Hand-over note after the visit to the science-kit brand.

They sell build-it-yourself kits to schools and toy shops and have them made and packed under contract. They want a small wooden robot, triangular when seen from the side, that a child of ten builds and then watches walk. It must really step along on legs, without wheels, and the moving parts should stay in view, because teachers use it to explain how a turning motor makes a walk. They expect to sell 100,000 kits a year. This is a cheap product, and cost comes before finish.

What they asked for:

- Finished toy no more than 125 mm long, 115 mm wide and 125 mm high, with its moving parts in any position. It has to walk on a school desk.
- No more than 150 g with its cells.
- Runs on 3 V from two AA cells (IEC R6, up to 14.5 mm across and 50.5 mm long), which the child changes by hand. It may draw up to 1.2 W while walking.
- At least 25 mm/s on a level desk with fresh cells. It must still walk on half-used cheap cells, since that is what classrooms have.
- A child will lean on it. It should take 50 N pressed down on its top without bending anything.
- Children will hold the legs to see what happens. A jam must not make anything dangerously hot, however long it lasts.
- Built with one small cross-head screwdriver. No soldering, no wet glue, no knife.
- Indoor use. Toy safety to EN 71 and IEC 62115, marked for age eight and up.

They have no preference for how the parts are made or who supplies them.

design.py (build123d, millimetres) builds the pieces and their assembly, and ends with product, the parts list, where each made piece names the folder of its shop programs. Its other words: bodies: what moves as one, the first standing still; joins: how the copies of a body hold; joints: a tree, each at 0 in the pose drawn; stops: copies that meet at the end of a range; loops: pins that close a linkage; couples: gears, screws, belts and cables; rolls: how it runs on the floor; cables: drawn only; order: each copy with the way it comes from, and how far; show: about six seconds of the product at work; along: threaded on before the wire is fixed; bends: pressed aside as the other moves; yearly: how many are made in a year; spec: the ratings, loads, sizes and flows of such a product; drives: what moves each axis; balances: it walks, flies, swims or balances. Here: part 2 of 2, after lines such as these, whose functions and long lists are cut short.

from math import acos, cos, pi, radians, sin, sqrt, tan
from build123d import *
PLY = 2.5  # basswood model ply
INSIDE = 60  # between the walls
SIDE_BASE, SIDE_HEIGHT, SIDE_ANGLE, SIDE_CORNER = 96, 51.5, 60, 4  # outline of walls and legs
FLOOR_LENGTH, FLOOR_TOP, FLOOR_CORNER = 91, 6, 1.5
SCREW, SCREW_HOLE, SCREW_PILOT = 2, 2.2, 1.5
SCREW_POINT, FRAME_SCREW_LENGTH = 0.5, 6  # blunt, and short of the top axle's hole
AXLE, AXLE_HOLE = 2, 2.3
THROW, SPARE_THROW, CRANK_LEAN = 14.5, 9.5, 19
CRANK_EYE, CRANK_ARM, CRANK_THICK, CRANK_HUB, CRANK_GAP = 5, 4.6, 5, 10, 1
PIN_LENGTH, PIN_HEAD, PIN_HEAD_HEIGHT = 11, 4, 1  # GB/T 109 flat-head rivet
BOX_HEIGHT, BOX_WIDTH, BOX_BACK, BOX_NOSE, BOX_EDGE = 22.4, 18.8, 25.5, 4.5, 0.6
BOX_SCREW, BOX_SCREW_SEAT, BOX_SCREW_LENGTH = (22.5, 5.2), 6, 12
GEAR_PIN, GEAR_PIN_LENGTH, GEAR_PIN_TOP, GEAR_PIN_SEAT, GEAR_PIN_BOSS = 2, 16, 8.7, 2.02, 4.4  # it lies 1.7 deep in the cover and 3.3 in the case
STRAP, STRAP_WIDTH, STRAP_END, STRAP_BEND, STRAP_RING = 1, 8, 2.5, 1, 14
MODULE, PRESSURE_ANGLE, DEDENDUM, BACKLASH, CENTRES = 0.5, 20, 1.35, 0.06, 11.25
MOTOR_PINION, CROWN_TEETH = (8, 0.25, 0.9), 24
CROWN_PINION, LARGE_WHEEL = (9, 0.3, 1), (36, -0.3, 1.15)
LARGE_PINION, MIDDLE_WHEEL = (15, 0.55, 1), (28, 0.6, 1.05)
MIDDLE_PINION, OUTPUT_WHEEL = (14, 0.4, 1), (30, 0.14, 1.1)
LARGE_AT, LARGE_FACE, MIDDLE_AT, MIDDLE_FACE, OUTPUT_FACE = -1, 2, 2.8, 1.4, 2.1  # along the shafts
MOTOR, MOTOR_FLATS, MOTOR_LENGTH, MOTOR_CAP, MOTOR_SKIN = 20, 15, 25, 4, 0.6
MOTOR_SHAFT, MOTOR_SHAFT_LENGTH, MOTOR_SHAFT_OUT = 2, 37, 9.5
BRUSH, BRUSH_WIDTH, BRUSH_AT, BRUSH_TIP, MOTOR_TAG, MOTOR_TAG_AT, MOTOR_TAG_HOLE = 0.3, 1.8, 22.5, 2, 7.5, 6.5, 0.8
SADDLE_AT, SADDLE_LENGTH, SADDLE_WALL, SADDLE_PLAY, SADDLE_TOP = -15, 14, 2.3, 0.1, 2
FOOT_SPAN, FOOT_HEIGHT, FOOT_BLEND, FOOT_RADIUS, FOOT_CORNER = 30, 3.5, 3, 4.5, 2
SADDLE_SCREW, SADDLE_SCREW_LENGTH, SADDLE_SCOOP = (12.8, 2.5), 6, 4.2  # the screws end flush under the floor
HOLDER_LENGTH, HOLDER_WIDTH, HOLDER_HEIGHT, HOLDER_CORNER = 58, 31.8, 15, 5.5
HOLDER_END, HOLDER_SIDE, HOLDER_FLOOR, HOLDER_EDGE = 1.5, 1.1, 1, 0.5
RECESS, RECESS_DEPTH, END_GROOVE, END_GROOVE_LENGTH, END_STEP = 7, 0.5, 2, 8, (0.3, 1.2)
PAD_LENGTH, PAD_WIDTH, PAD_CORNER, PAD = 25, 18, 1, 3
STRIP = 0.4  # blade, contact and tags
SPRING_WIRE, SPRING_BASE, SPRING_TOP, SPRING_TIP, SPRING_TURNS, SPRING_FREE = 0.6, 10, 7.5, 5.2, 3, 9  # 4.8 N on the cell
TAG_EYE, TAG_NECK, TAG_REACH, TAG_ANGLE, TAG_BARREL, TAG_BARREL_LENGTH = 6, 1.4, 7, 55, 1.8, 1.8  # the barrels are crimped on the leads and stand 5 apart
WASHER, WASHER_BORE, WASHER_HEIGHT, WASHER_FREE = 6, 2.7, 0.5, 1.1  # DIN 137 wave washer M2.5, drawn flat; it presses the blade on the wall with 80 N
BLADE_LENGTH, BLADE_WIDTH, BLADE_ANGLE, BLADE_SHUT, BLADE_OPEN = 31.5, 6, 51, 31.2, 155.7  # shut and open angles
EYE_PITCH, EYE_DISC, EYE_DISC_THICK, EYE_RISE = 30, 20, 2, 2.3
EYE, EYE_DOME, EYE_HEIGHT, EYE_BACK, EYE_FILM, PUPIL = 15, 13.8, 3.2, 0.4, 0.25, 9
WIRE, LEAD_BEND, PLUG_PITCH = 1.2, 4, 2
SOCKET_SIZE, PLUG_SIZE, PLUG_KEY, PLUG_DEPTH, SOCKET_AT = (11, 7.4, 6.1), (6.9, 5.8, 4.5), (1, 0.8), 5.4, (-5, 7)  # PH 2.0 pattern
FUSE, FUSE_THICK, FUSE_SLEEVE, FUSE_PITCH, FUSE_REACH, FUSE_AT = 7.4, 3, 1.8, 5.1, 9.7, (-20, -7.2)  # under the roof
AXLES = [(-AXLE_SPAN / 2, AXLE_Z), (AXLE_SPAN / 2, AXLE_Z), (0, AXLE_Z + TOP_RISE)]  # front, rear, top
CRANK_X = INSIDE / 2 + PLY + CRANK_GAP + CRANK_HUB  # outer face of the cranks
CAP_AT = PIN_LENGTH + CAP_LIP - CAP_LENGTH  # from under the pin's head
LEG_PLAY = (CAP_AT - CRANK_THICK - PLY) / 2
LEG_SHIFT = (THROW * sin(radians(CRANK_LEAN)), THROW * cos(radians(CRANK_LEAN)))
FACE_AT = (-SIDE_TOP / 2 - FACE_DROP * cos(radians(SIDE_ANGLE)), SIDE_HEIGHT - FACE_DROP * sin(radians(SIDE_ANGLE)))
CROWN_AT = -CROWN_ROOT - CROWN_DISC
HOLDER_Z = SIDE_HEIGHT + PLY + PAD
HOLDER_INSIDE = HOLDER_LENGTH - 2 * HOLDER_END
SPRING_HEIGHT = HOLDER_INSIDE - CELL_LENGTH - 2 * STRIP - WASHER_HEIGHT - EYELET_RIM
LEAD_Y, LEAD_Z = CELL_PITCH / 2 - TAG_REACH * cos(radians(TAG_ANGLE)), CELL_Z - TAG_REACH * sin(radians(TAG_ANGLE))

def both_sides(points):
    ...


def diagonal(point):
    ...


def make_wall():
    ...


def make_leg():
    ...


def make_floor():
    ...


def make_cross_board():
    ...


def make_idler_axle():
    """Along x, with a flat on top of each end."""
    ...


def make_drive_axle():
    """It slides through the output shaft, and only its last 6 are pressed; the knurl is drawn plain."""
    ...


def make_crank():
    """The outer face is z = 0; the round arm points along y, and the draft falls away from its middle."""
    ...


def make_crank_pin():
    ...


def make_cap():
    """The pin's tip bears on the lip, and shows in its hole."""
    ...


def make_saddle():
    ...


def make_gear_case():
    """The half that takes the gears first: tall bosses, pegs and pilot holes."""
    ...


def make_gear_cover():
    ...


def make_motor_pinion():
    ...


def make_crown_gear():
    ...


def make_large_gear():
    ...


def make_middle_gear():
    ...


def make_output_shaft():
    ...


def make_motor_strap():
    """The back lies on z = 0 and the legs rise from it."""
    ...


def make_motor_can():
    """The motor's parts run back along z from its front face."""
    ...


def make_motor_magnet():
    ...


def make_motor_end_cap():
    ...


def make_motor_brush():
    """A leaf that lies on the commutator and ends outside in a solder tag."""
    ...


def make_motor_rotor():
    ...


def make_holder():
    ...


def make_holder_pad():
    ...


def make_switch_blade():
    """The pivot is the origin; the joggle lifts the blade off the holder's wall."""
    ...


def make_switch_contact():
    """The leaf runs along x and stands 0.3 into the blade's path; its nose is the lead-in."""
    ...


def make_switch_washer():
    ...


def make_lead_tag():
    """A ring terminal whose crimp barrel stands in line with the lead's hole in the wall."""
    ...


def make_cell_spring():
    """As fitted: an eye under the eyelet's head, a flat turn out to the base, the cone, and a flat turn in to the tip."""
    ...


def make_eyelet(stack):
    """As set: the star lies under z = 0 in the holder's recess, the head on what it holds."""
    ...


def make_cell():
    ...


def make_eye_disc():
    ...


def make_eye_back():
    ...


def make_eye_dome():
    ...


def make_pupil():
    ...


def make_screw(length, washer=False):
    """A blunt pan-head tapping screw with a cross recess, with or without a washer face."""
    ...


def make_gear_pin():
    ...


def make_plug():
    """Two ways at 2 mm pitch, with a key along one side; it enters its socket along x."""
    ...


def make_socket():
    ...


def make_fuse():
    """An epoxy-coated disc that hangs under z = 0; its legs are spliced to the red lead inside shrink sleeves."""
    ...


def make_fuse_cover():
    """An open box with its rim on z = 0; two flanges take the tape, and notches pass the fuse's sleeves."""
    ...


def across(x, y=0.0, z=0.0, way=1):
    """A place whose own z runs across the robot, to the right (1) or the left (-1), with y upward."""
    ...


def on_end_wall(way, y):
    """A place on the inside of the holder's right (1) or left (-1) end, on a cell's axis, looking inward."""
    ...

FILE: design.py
GEARBOX = across(0, *AXLES[0])
MOTOR_AT = GEARBOX * Plane.YZ.offset(BOX_BACK).location
ROOF = Pos(0, 0, SIDE_HEIGHT)
FACE = Pos(0, *FACE_AT) * Rot(SIDE_ANGLE, 0, 0)
SADDLE = Pos(0, SADDLE_AT, FLOOR_TOP)
SOCKET = Pos(*SOCKET_AT, SIDE_HEIGHT - SOCKET_SIZE[2] / 2)
TURNED = [Pos(0, *axle) * Rot(-CRANK_LEAN, 0, 0) for axle in AXLES]
CRANKS = [axle * across(way * CRANK_X, way=-way) for axle in TURNED for way in (1, -1)]
PINS = [crank * Pos(0, THROW, CRANK_THICK) * Rot(0, 180, 0) for crank in CRANKS]
EYES = [FACE * Pos(way * EYE_PITCH / 2, 0, PLY) for way in (1, -1)]
SPRING_ENDS, PLUS_ENDS = [on_end_wall(-1, -1), on_end_wall(1, 1)], [on_end_wall(1, -1), on_end_wall(-1, 1)]  # front cell, rear cell

if __name__ == "__main__":
    wall, leg, board, axle = make_wall(), make_leg(), make_cross_board(), make_idler_axle()
    crank, crank_pin, cap = make_crank(), make_crank_pin(), make_cap()
    frame_screw, saddle_screw, box_screw = make_screw(FRAME_SCREW_LENGTH, washer=True), make_screw(SADDLE_SCREW_LENGTH), make_screw(BOX_SCREW_LENGTH)
    magnet, brush, cell, spring, tag = make_motor_magnet(), make_motor_brush(), make_cell(), make_cell_spring(), make_lead_tag()
    long_eyelet, short_eyelet = make_eyelet(STRIP + SPRING_WIRE), make_eyelet(STRIP + WASHER_HEIGHT)
    disc, eye_back, dome, pupil = make_eye_disc(), make_eye_back(), make_eye_dome(), make_pupil()
    assembly = Compound(children=[
        Pos(0, 0, FLOOR_TOP - PLY) * make_floor(),  # Floor-1
        *[across(x) * wall for x in (INSIDE / 2, -INSIDE / 2 - PLY)],  # Wall
        *[place * board for place in (ROOF, FACE)],  # Cross board
        *[across(way * (INSIDE / 2 + PLY), y, FLOOR_TOP - PLY / 2, way) * frame_screw for way in (1, -1) for y, _ in AXLES[:2]],  # Frame screw
        *[place * Pos(way * (INSIDE + PLY) / 2, 0, PLY) * frame_screw for place in (ROOF, FACE) for way in (1, -1)],  # Frame screw
        SADDLE * make_saddle(),  # Saddle-1
        *[SADDLE * Pos(x, y, FOOT_HEIGHT) * saddle_screw for x, y in diagonal(SADDLE_SCREW)],  # Saddle screw
        GEARBOX * Rot(180, 0, 0) * make_gear_case(),  # Gear case-1
        GEARBOX * make_gear_cover(),  # Gear cover-1
        *[GEARBOX * Pos(x, y, BOX_SCREW_SEAT) * box_screw for x, y in both_sides([BOX_SCREW])],  # Gearbox screw
        GEARBOX * Pos(CENTRES, 0, GEAR_PIN_TOP - GEAR_PIN_LENGTH) * make_gear_pin(),  # Gear pin-1
        GEARBOX * Pos(CENTRES, 0, CROWN_AT) * make_crown_gear(),  # Crown gear-1
        GEARBOX * Pos(0, 0, LARGE_AT) * make_large_gear(),  # Large gear-1
        GEARBOX * Pos(CENTRES, 0, MIDDLE_AT) * make_middle_gear(),  # Middle gear-1
        GEARBOX * make_output_shaft(),  # Output shaft-1
        MOTOR_AT * make_motor_can(),  # Motor can-1
        *[MOTOR_AT * Rot(0, 0, turn) * magnet for turn in (0, 180)],  # Motor magnet
        MOTOR_AT * make_motor_end_cap(),  # Motor end cap-1
        *[MOTOR_AT * Pos(0, 0, BRUSH_AT) * Rot(0, turn, 0) * brush for turn in (0, 180)],  # Motor brush
        MOTOR_AT * make_motor_rotor(),  # Motor rotor-1
        MOTOR_AT * Pos(0, 0, -MOTOR_SHAFT_OUT) * make_motor_pinion(),  # Motor pinion-1
        MOTOR_AT * Pos(0, 0, MOTOR_LENGTH + STRAP) * Rot(180, 0, 90) * make_motor_strap(),  # Motor strap-1
        TURNED[0] * make_drive_axle(),  # Drive axle-1
        *[place * axle for place in TURNED[1:]],  # Idler axle
        *[place * crank for place in CRANKS],  # Crank
        *[place * crank_pin for place in PINS],  # Crank pin
        *[place * Pos(0, 0, CAP_AT) * cap for place in PINS],  # Cap
        *[across(x, *LEG_SHIFT) * leg for x in (CRANK_X + LEG_PLAY, -CRANK_X - LEG_PLAY - PLY)],  # Leg
        Pos(0, 0, HOLDER_Z - PAD) * make_holder_pad(),  # Holder pad-1
        Pos(0, 0, HOLDER_Z) * make_holder(),  # Holder-1
        SPRING_ENDS[0] * Rot(0, 0, -TAG_ANGLE) * tag,  # Lead tag-1
        PLUS_ENDS[1] * Pos(0, 0, WASHER_HEIGHT) * Rot(0, 0, TAG_ANGLE - 180) * tag,  # Lead tag-2
        SPRING_ENDS[1] * Rot(0, 0, 90) * make_switch_contact(),  # Switch contact-1
        PLUS_ENDS[0] * Rot(0, 0, 180 - BLADE_ANGLE) * make_switch_blade(),  # Switch blade-1
        PLUS_ENDS[0] * Pos(0, 0, STRIP) * make_switch_washer(),  # Switch washer-1
        *[place * Pos(0, 0, STRIP) * spring for place in SPRING_ENDS],  # Cell spring
        *[place * Pos(0, 0, RECESS_DEPTH - HOLDER_END) * long_eyelet for place in SPRING_ENDS],  # Spring eyelet
        *[place * Pos(0, 0, RECESS_DEPTH - HOLDER_END) * short_eyelet for place in PLUS_ENDS],  # Plus eyelet
        *[place * Pos(0, 0, STRIP + SPRING_HEIGHT) * cell for place in SPRING_ENDS],  # Cell
        SOCKET * make_socket(),  # Motor socket-1
        SOCKET * Pos(PLUG_DEPTH, 0, 0) * make_plug(),  # Lead plug-1
        ROOF * Pos(*FUSE_AT) * make_fuse(),  # Fuse-1
        ROOF * Pos(*FUSE_AT) * Rot(0, 180, 0) * make_fuse_cover(),  # Fuse cover-1
        *[place * disc for place in EYES],  # Eye disc
        *[place * Pos(0, EYE_RISE, EYE_DISC_THICK) * eye_back for place in EYES],  # Eye back
        *[place * Pos(0, EYE_RISE, EYE_DISC_THICK + EYE_BACK) * dome for place in EYES],  # Eye dome
        *[place * Pos(0, EYE_RISE - (EYE_DOME - PUPIL) / 2 + EYE_BACK, EYE_DISC_THICK + EYE_BACK) * pupil for place in EYES],  # Pupil
    ])

X, Y, Z, MINUS_X, MINUS_Y = [1, 0, 0], [0, 1, 0], [0, 0, 1], [-1, 0, 0], [0, -1, 0]
FACE_OUT = [0, -sin(radians(SIDE_ANGLE)), cos(radians(SIDE_ANGLE))]
WALK_RPM, STRIDES, TOUCH_DOWN = 70, 5, 90 + CRANK_LEAN
RATED_TORQUE, PEAK_TORQUE, STALL_TORQUE = 0.03, 0.09, 0.14
GEAR_MOTOR_NAME = "TT gear motor 1:48, 3-6 V, double shaft bored for a 2 mm axle; at 3 V 100 rpm, 0.15 A idle and 1.1 A stalled"
HOLDER_NAME = f"open holder for 2 AA cells with knife switch and crimped leads; springs of wire {SPRING_WIRE}, free length {SPRING_FREE}; blade under a wave washer, free height {WASHER_FREE}"
EYE_NAME = "self-adhesive googly eye 15 mm"
PLUG_NAME = "keyed two-way wire-to-wire connector PH 2.0, 2 A"


def at(place, x=0.0, y=0.0, z=0.0):
    return list((place * Pos(x, y, z)).position)


def copies(name, *numbers):
    return [f"{name}-{n}" for n in numbers]


def made(folder, material, finish, **more):
    return {"folder": folder, "material": material, "finish": finish, **more}


def bought(name, material, finish, grams, **more):
    return {"bought": name, "material": material, "finish": finish, "grams": grams, **more}


def self_cut(length):
    return [{"male": True, "d": SCREW, "pitch": -0.6, "from": [0, 0, 0], "to": [0, 0, -length]}]


def tapping(name, length, grams):
    return bought(f"blunt {name} tapping screw {SCREW} x {length}, cross recess", "steel", "nickel", grams, threads=self_cut(length))


def hinge(name, on, moves, place, axis=X, **more):
    return {"name": name, "type": "hinge", "on": on, "moves": moves, "at": place, "axis": axis, **more}


def put(names, way, travel, **more):
    return {"put": names if isinstance(names, list) else [names], "from": way, "travel": travel, **more}


def step(start, end):
    """The cranks turn from one angle to the other at walking speed; the body advances only while the legs stand."""
    strides, turned = divmod(end - TOUCH_DOWN, 360)
    advance = THROW * (2 * strides + 1 - cos(radians(min(turned, 180))))
    return {"move": {"walk": end, "roll": round(advance, 1)}, "seconds": round((end - start) / (6 * WALK_RPM), 2), "steady": True}


def lead(colour, *points):
    return {"d": WIRE, "finish": f"{colour} plastic", "through": [["frame", list(point), list(way)] for point, way in points]}


def under_holder(side):
    """A lead's way from its crimp barrel out through the holder's end, and back into the gap over the roof."""
    out, y, drop = -HOLDER_LENGTH / 2, side * LEAD_Y, TAG_Z - GAP_Z
    across_by = side * sqrt(4 * LEAD_BEND**2 - drop**2)
    return [((TAG_X, y, TAG_Z), MINUS_X), ((out, y, TAG_Z), MINUS_X), ((out - LEAD_BEND, y + across_by / 2, TAG_Z - drop / 2), (0, across_by, -drop)), ((out, y + across_by, GAP_Z), X)]


TAG_X, TAG_Z, GAP_Z = STRIP + WASHER_HEIGHT - HOLDER_INSIDE / 2, HOLDER_Z + LEAD_Z, HOLDER_Z - PAD / 2
PLUG_X, SOCKET_X, PLUG_Z = SOCKET_AT[0] + PLUG_DEPTH - PLUG_SIZE[0], SOCKET_AT[0] + SOCKET_SIZE[0], SIDE_HEIGHT - SOCKET_SIZE[2] / 2
RED_WAY, BLACK_WAY = SOCKET_AT[1] - PLUG_PITCH / 2, SOCKET_AT[1] + PLUG_PITCH / 2
FUSE_IN, FUSE_OUT = [at(ROOF * Pos(*FUSE_AT), way * FUSE_PITCH / 2, FUSE_REACH, -FUSE_THICK / 2) for way in (-1, 1)]
MOTOR_TAGS = [at(MOTOR_AT, way * MOTOR_TAG_AT, MOTOR_FLATS / 2 + BRUSH, BRUSH_AT) for way in (1, -1)]

product = {
    "name": "Plywood triangle walking robot kit",
    "yearly": 100000,
    "pieces": {
        "Floor": made("floor", "plywood", "maple"),
        "Wall": made("wall", "plywood", "maple"),
        "Cross board": made("cross_board", "plywood", "maple"),
        "Leg": made("leg", "plywood", "maple"),
        "Drive axle": made("drive_axle", "steel C45", "nickel"),
        "Idler axle": made("idler_axle", "steel C45", "nickel"),
        "Crank": made("crank", "acetal (POM)", "white plastic"),
        "Cap": made("cap", "HDPE", "#f58a2a plastic"),
        "Saddle": made("saddle", "ABS", "#2f93bd plastic"),
        "Fuse cover": made("fuse_cover", "PA6", "white plastic"),
        "Holder pad": made("holder_pad", "foam", "white plastic"),
        "Eye disc": made("eye_disc", "foam", "white plastic"),
        # The gear motor is one bought unit of 28 g
        "Gear case": bought(GEAR_MOTOR_NAME, "ABS", "#f7c812 plastic", 3.6),
        "Gear cover": bought(GEAR_MOTOR_NAME, "ABS", "#f7c812 plastic", 3.2),
        "Gearbox screw": bought(GEAR_MOTOR_NAME, "steel", "nickel", 0.3, threads=self_cut(BOX_SCREW_LENGTH)),
        "Gear pin": bought(GEAR_MOTOR_NAME, "steel", "steel", 0.39),
        "Motor pinion": bought(GEAR_MOTOR_NAME, "acetal (POM)", "white plastic", 0.1),
        "Crown gear": bought(GEAR_MOTOR_NAME, "acetal (POM)", "white plastic", 0.4),
        "Large gear": bought(GEAR_MOTOR_NAME, "acetal (POM)", "white plastic", 0.7),
        "Middle gear": bought(GEAR_MOTOR_NAME, "acetal (POM)", "white plastic", 0.4),
        "Output shaft": bought(GEAR_MOTOR_NAME, "acetal (POM)", "white plastic", 1.3),
        "Motor strap": bought(GEAR_MOTOR_NAME, "PP", "clear", 0.4, flexible=True),
        "Motor can": bought(GEAR_MOTOR_NAME, "steel", "zinc steel", 4.6),
        "Motor magnet": bought(GEAR_MOTOR_NAME, "ferrite", "dark grey plastic", 2.3),
        "Motor end cap": bought(GEAR_MOTOR_NAME, "PA6", "black plastic", 0.7),
        "Motor brush": bought(GEAR_MOTOR_NAME, "phosphor bronze", "copper", 0.07),
        "Motor rotor": bought(GEAR_MOTOR_NAME, "steel", "copper", 6.9),
        # The holder is one bought unit of 7 g
        "Holder": bought(HOLDER_NAME, "ABS", "black plastic", 4.5),
        "Switch blade": bought(HOLDER_NAME, "stainless spring steel 301", "nickel", 0.6, flexible=True),
        "Switch washer": bought(HOLDER_NAME, "spring steel", "nickel", 0.05, flexible=True),
        "Switch contact": bought(HOLDER_NAME, "phosphor bronze", "nickel", 0.2, flexible=True),
        "Lead tag": bought(HOLDER_NAME, "brass C260", "brass", 0.1),
        "Cell spring": bought(HOLDER_NAME, "spring steel", "nickel", 0.3, flexible=True),
        "Spring eyelet": bought(HOLDER_NAME, "brass C260", "brass", 0.1),
        "Plus eyelet": bought(HOLDER_NAME, "brass C260", "brass", 0.1),
        "Crank pin": bought(f"flat-head solid rivet GB/T 109, {AXLE} x {PIN_LENGTH}, nickel-plated steel", "steel", "nickel", 0.37),
        "Frame screw": tapping("washer-head", FRAME_SCREW_LENGTH, 0.25),
        "Saddle screw": tapping("pan-head", SADDLE_SCREW_LENGTH, 0.2),
        "Cell": {"bought": "CELL AA", "finish": "#c8202a paint", "grams": 17},
        "Motor socket": bought(PLUG_NAME + ", socket", "PA6", "white plastic", 0.3),
        "Lead plug": bought(PLUG_NAME + ", plug", "PA6", "white plastic", 0.2),
        "Fuse": bought("radial resettable fuse (PTC), 0.3 A hold, 0.6 A trip, 60 V, 0.9 ohm, legs sleeved", "epoxy", "dark grey plastic", 0.3),
        "Eye back": bought(EYE_NAME, "PS", "white plastic", 0.08),
        "Eye dome": bought(EYE_NAME, "PET", "clear", 0.07),
        "Pupil": bought(EYE_NAME, "PS", "black plastic", 0.03, rattles=True),
    },
    "bodies": {
        "frame": ["Floor-1"],
        "front axle": ["Drive axle-1", "Output shaft-1", *[c for name in ("Crank", "Crank pin", "Cap") for c in copies(name, 1, 2)]],
        "rear axle": ["Idler axle-1", *[c for name in ("Crank", "Crank pin", "Cap") for c in copies(name, 3, 4)]],
        "top axle": ["Idler axle-2", *[c for name in ("Crank", "Crank pin", "Cap") for c in copies(name, 5, 6)]],
        "right leg": ["Leg-1"],
        "left leg": ["Leg-2"],
        "middle gear": ["Middle gear-1"],
        "large gear": ["Large gear-1"],
        "crown gear": ["Crown gear-1"],
        "rotor": ["Motor rotor-1", "Motor pinion-1"],
        "blade": ["Switch blade-1"],
    },
    "joins": [
        # The drive axle is supplied fitted, pressed home to its collar with the shaft's far end in a nest: 250 N on 32 of free rod, which buckles at 1500 N
        ["Drive axle-1", "Output shaft-1", "press"],
        # The rest is pressed by hand, each to a stop: a pin is 0.05 tight in its crank, a crank 0.1 on its axle and a cap 0.15 on its pin
        *[[f"Crank-{n}", axle, "press"] for n, axle in enumerate(2 * ["Drive axle-1"] + 2 * ["Idler axle-1"] + 2 * ["Idler axle-2"], 1)],
        *[[f"Crank pin-{n}", f"{name}-{n}", "press"] for n in range(1, 7) for name in ("Crank", "Cap")],
        # Every glue join is self-adhesive tape
        ["Holder pad-1", "Cross board-1", "glue"],
        ["Holder pad-1", "Holder-1", "glue"],
        *[[cell, "Holder-1", "snap"] for cell in copies("Cell", 1, 2)],
        ["Motor socket-1", "Cross board-1", "glue"],
        ["Fuse-1", "Cross board-1", "glue"],
        ["Fuse cover-1", "Cross board-1", "glue"],
        ["Lead plug-1", "Motor socket-1", "press"],  # its contacts and friction lock hold it, and it pulls out by hand
        *[[f"Eye disc-{n}", other, "glue"] for n in (1, 2) for other in ("Cross board-2", f"Eye back-{n}")],
    ],
    "joints": [
        hinge("walk", "frame", "front axle", at(TURNED[0])),
        hinge("rear idler", "frame", "rear axle", at(TURNED[1])),
        hinge("top idler", "frame", "top axle", at(TURNED[2])),
        hinge("right leg", "front axle", "right leg", at(CRANKS[0], 0, THROW, -LEG_PLAY - PLY / 2)),
        hinge("left leg", "front axle", "left leg", at(CRANKS[1], 0, THROW, -LEG_PLAY - PLY / 2)),
        hinge("middle gear", "frame", "middle gear", at(GEARBOX, CENTRES, 0, MIDDLE_AT)),
        hinge("large gear", "frame", "large gear", at(GEARBOX, 0, 0, LARGE_AT)),
        hinge("crown gear", "frame", "crown gear", at(GEARBOX, CENTRES, 0, CROWN_AT)),
        hinge("motor", "frame", "rotor", at(MOTOR_AT), Y),
        # With or without cells the wave washer gives 90 mN m of friction, 3 N at the blade's tip, against 0.1 mN m of weight; the detent adds 1.5 N
        hinge("switch", "frame", "blade", at(PLUS_ENDS[0]), range=[BLADE_SHUT - BLADE_ANGLE, BLADE_OPEN - BLADE_ANGLE], holds_by=["Switch washer-1", "Switch blade-1"]),
    ],
    "loops": [{"between": [("right leg", "left leg")[n % 2], ("rear axle", "top axle")[n // 2]], "at": at(crank, 0, THROW, -LEG_PLAY - PLY / 2), "axis": X} for n, crank in enumerate(CRANKS[2:])],
    "couples": [
        {"follows": "middle gear", "drive": "walk", "ratio": -OUTPUT_WHEEL[0] / MIDDLE_PINION[0], "between": ["Middle gear-1", "Output shaft-1"]},
        {"follows": "large gear", "drive": "middle gear", "ratio": -MIDDLE_WHEEL[0] / LARGE_PINION[0], "between": ["Large gear-1", "Middle gear-1"]},
        {"follows": "crown gear", "drive": "large gear", "ratio": -LARGE_WHEEL[0] / CROWN_PINION[0], "between": ["Crown gear-1", "Large gear-1"]},
        {"follows": "motor", "drive": "crown gear", "ratio": CROWN_TEETH / MOTOR_PINION[0], "between": ["Motor pinion-1", "Crown gear-1"]},
    ],
    "stops": [
        {"joint": "switch", "at": BLADE_SHUT - BLADE_ANGLE, "between": ["Switch blade-1", "Cell spring-2"]},
        {"joint": "switch", "at": BLADE_OPEN - BLADE_ANGLE, "between": ["Switch blade-1", "Holder-1"]},
    ],
    "bends": [["Switch contact-1", "Switch blade-1"], ["Switch blade-1", "Holder-1"]],
    # The motor has 2.73 ohm and 5.15 mN m/A: through 48 to 1 at 60 % that is 148 mN m/A above its idle 0.15 A, and 140 mN m stalled on a stiff 3 V.
    # Behind the fuse and contacts (1 ohm) it stalls at 90 mN m on fresh alkaline cells (0.3 ohm), and at 47 on part-used zinc-carbon (2.4 V, 1.4 ohm).
    # Lifting the body takes 27 mN m with the pivots' rubbing: 0.33 A, at 65 rpm.
    "drives": [{"joint": "walk", "by": ["Motor can-1", "Motor rotor-1"], "rated": RATED_TORQUE, "peak": PEAK_TORQUE, "speed": 600, "brake": False}],
    "balances": True,
    "rolls": {"along": MINUS_Y, "wheels": []},
    # One rail: 3 V from two AA cells in series, in 26 AWG leads and a 2 A plug. Walking takes 0.21 A rms over a stride, which the fuse holds in open air; what it holds under its cover is to be tested.
    # A stall takes 0.74 A from alkaline and 0.65 A from zinc-carbon cells, which trips it; under its 0.6 A the motor gets less than 1 W, a rise of 30 K.
    # Rear cell plus, eyelet, tag, red lead, fuse, plug, red tail, motor, black tail, plug, black lead, tag, spring, front cell minus.
    # The knife switch links the front cell's plus to the rear cell's spring; raised, it cuts the motor. There is no board, brake or sensor.
    # The taped fuse and socket hold the leads' ends under the roof, and keep any pull off the motor's tags.
    "cables": [
        lead("red", *under_holder(1), ((-25.3, 13.5, 53.6), (0, 1, -0.6)), ((-25, 15.4, 49.3), (0.05, -0.25, -1)), ((-24.6, 11.4, 46.3), (0.15, -1, 0)), (FUSE_IN, MINUS_Y)),
        lead("red", (FUSE_OUT, Y), ((-13.3, RED_WAY + 0.5, 49), (1, 0, -0.15)), ((PLUG_X, RED_WAY, PLUG_Z), X)),
        lead("black", *under_holder(-1), ((-21, -2, GAP_Z), (0.15, 1, 0)), ((-19.7, 11, GAP_Z), (0.1, 1, 0)), ((-19, 15, 51.5), (0.15, 0, -1)),
             ((-17.3, 11.5, 47.6), (0.55, -1, 0)), ((PLUG_X, BLACK_WAY, PLUG_Z), X)),
        lead("red", ((SOCKET_X, RED_WAY, PLUG_Z), X), ((14.5, 9, 42), (0.1, 0.4, -1)), ((13.5, 16, 27), (-0.1, 0.4, -1)), ((12.3, 19.5, 15), (-0.1, 0.2, -1)), (MOTOR_TAGS[1], MINUS_X)),
        lead("black", ((SOCKET_X, BLACK_WAY, PLUG_Z), X), ((11.5, 13, 44), (0.1, 0.8, -1)), ((11.5, 20, 30), (0, 0.1, -1)), (MOTOR_TAGS[0], (-1, 0, -0.6))),
    ],
    "order": [
        {"group": "gear motor", "steps": [
            {"put": ["Gear case-1", "Gear cover-1", *copies("Gearbox screw", 1, 2), "Gear pin-1", "Crown gear-1", "Large gear-1", "Middle gear-1", "Output shaft-1", "Motor pinion-1",
                     "Motor can-1", "Motor rotor-1", "Motor end cap-1", *copies("Motor magnet", 1, 2), *copies("Motor brush", 1, 2), "Motor strap-1"]},
            put("Drive axle-1", MINUS_X, 70)]},
        # Each leg gets its cranks on the bench, where a finger backs the pin's head while its cap is pressed on
        *[{"group": f"leg {n}", "steps": [
            {"put": copies("Crank", n, n + 2, n + 4)},
            put(copies("Crank pin", n, n + 2, n + 4), inward, 15),
            put(f"Leg-{n}", outward, 15),
            put(copies("Cap", n, n + 2, n + 4), outward, 10)]} for n, inward, outward in ((1, MINUS_X, X), (2, X, MINUS_X))],
        {"put": ["Floor-1"]},
        put("@gear motor", Z, 30),
        put("Saddle-1", Z, 35),
        put(copies("Saddle screw", 1, 2), Z, 35),
        put("Wall-1", X, 20),
        put("Wall-2", MINUS_X, 20),
        put(copies("Frame screw", 1, 2), X, 15),
        put(copies("Frame screw", 3, 4), MINUS_X, 15),
        put("Cross board-1", Z, 15),
        put(copies("Frame screw", 5, 6), Z, 15),
        put("Cross board-2", FACE_OUT, 15),
        put(copies("Frame screw", 7, 8), FACE_OUT, 15),
        {"put": ["Motor socket-1"], "path": [[0, 0, -6], [0, 35, 0]]},
        put(copies("Idler axle", 1, 2), X, 90),
        # The three cranks slide on together, and are pressed home in turn through the leg, with the axles' far ends backed
        put("@leg 1", X, 15),
        put("@leg 2", MINUS_X, 15),
        put("Holder pad-1", Z, 15),
        put(["Holder-1", "Switch blade-1", "Switch washer-1", "Switch contact-1", *[c for name in ("Lead tag", "Cell spring", "Spring eyelet", "Plus eyelet") for c in copies(name, 1, 2)]], Z, 25),
        {"put": ["Fuse-1"], "path": [[0, 0, -2], [0, 35, 0]]},
        {"put": ["Fuse cover-1"], "path": [[0, 0, -12], [0, 50, 0]]},  # under the top axle, then up over the fuse
        {"put": ["Lead plug-1"], "path": [[-8, 0, 0], [0, 35, 0]]},
        put(copies("Eye disc", 1, 2), FACE_OUT, 15),
        *[put([f"Eye back-{n}", f"Eye dome-{n}", f"Pupil-{n}"], FACE_OUT, 15) for n in (1, 2)],
        put("Cell-2", [0, -0.25, 0.97], 25),
        {"put": ["Cell-1"], "path": [[-1, 0, 0], [0, 6, 24]]},
    ],
    "show": [
        {"move": {"switch": BLADE_SHUT - BLADE_ANGLE}, "seconds": 0.8},
        step(0, TOUCH_DOWN),
        *[step(TOUCH_DOWN + turned, TOUCH_DOWN + turned + 60) for turned in range(0, 360 * STRIDES - 180, 60)],
        step(TOUCH_DOWN + 360 * STRIDES - 180, 360 * STRIDES),
        {"move": {"switch": 0}, "seconds": 0.8},
    ],
    "spec": {"size": [100, 95, None], "grams": 130, "volts": 3, "watts": 1.2, "loads": [{"joint": "walk", "newton_metres": STALL_TORQUE}]},
}
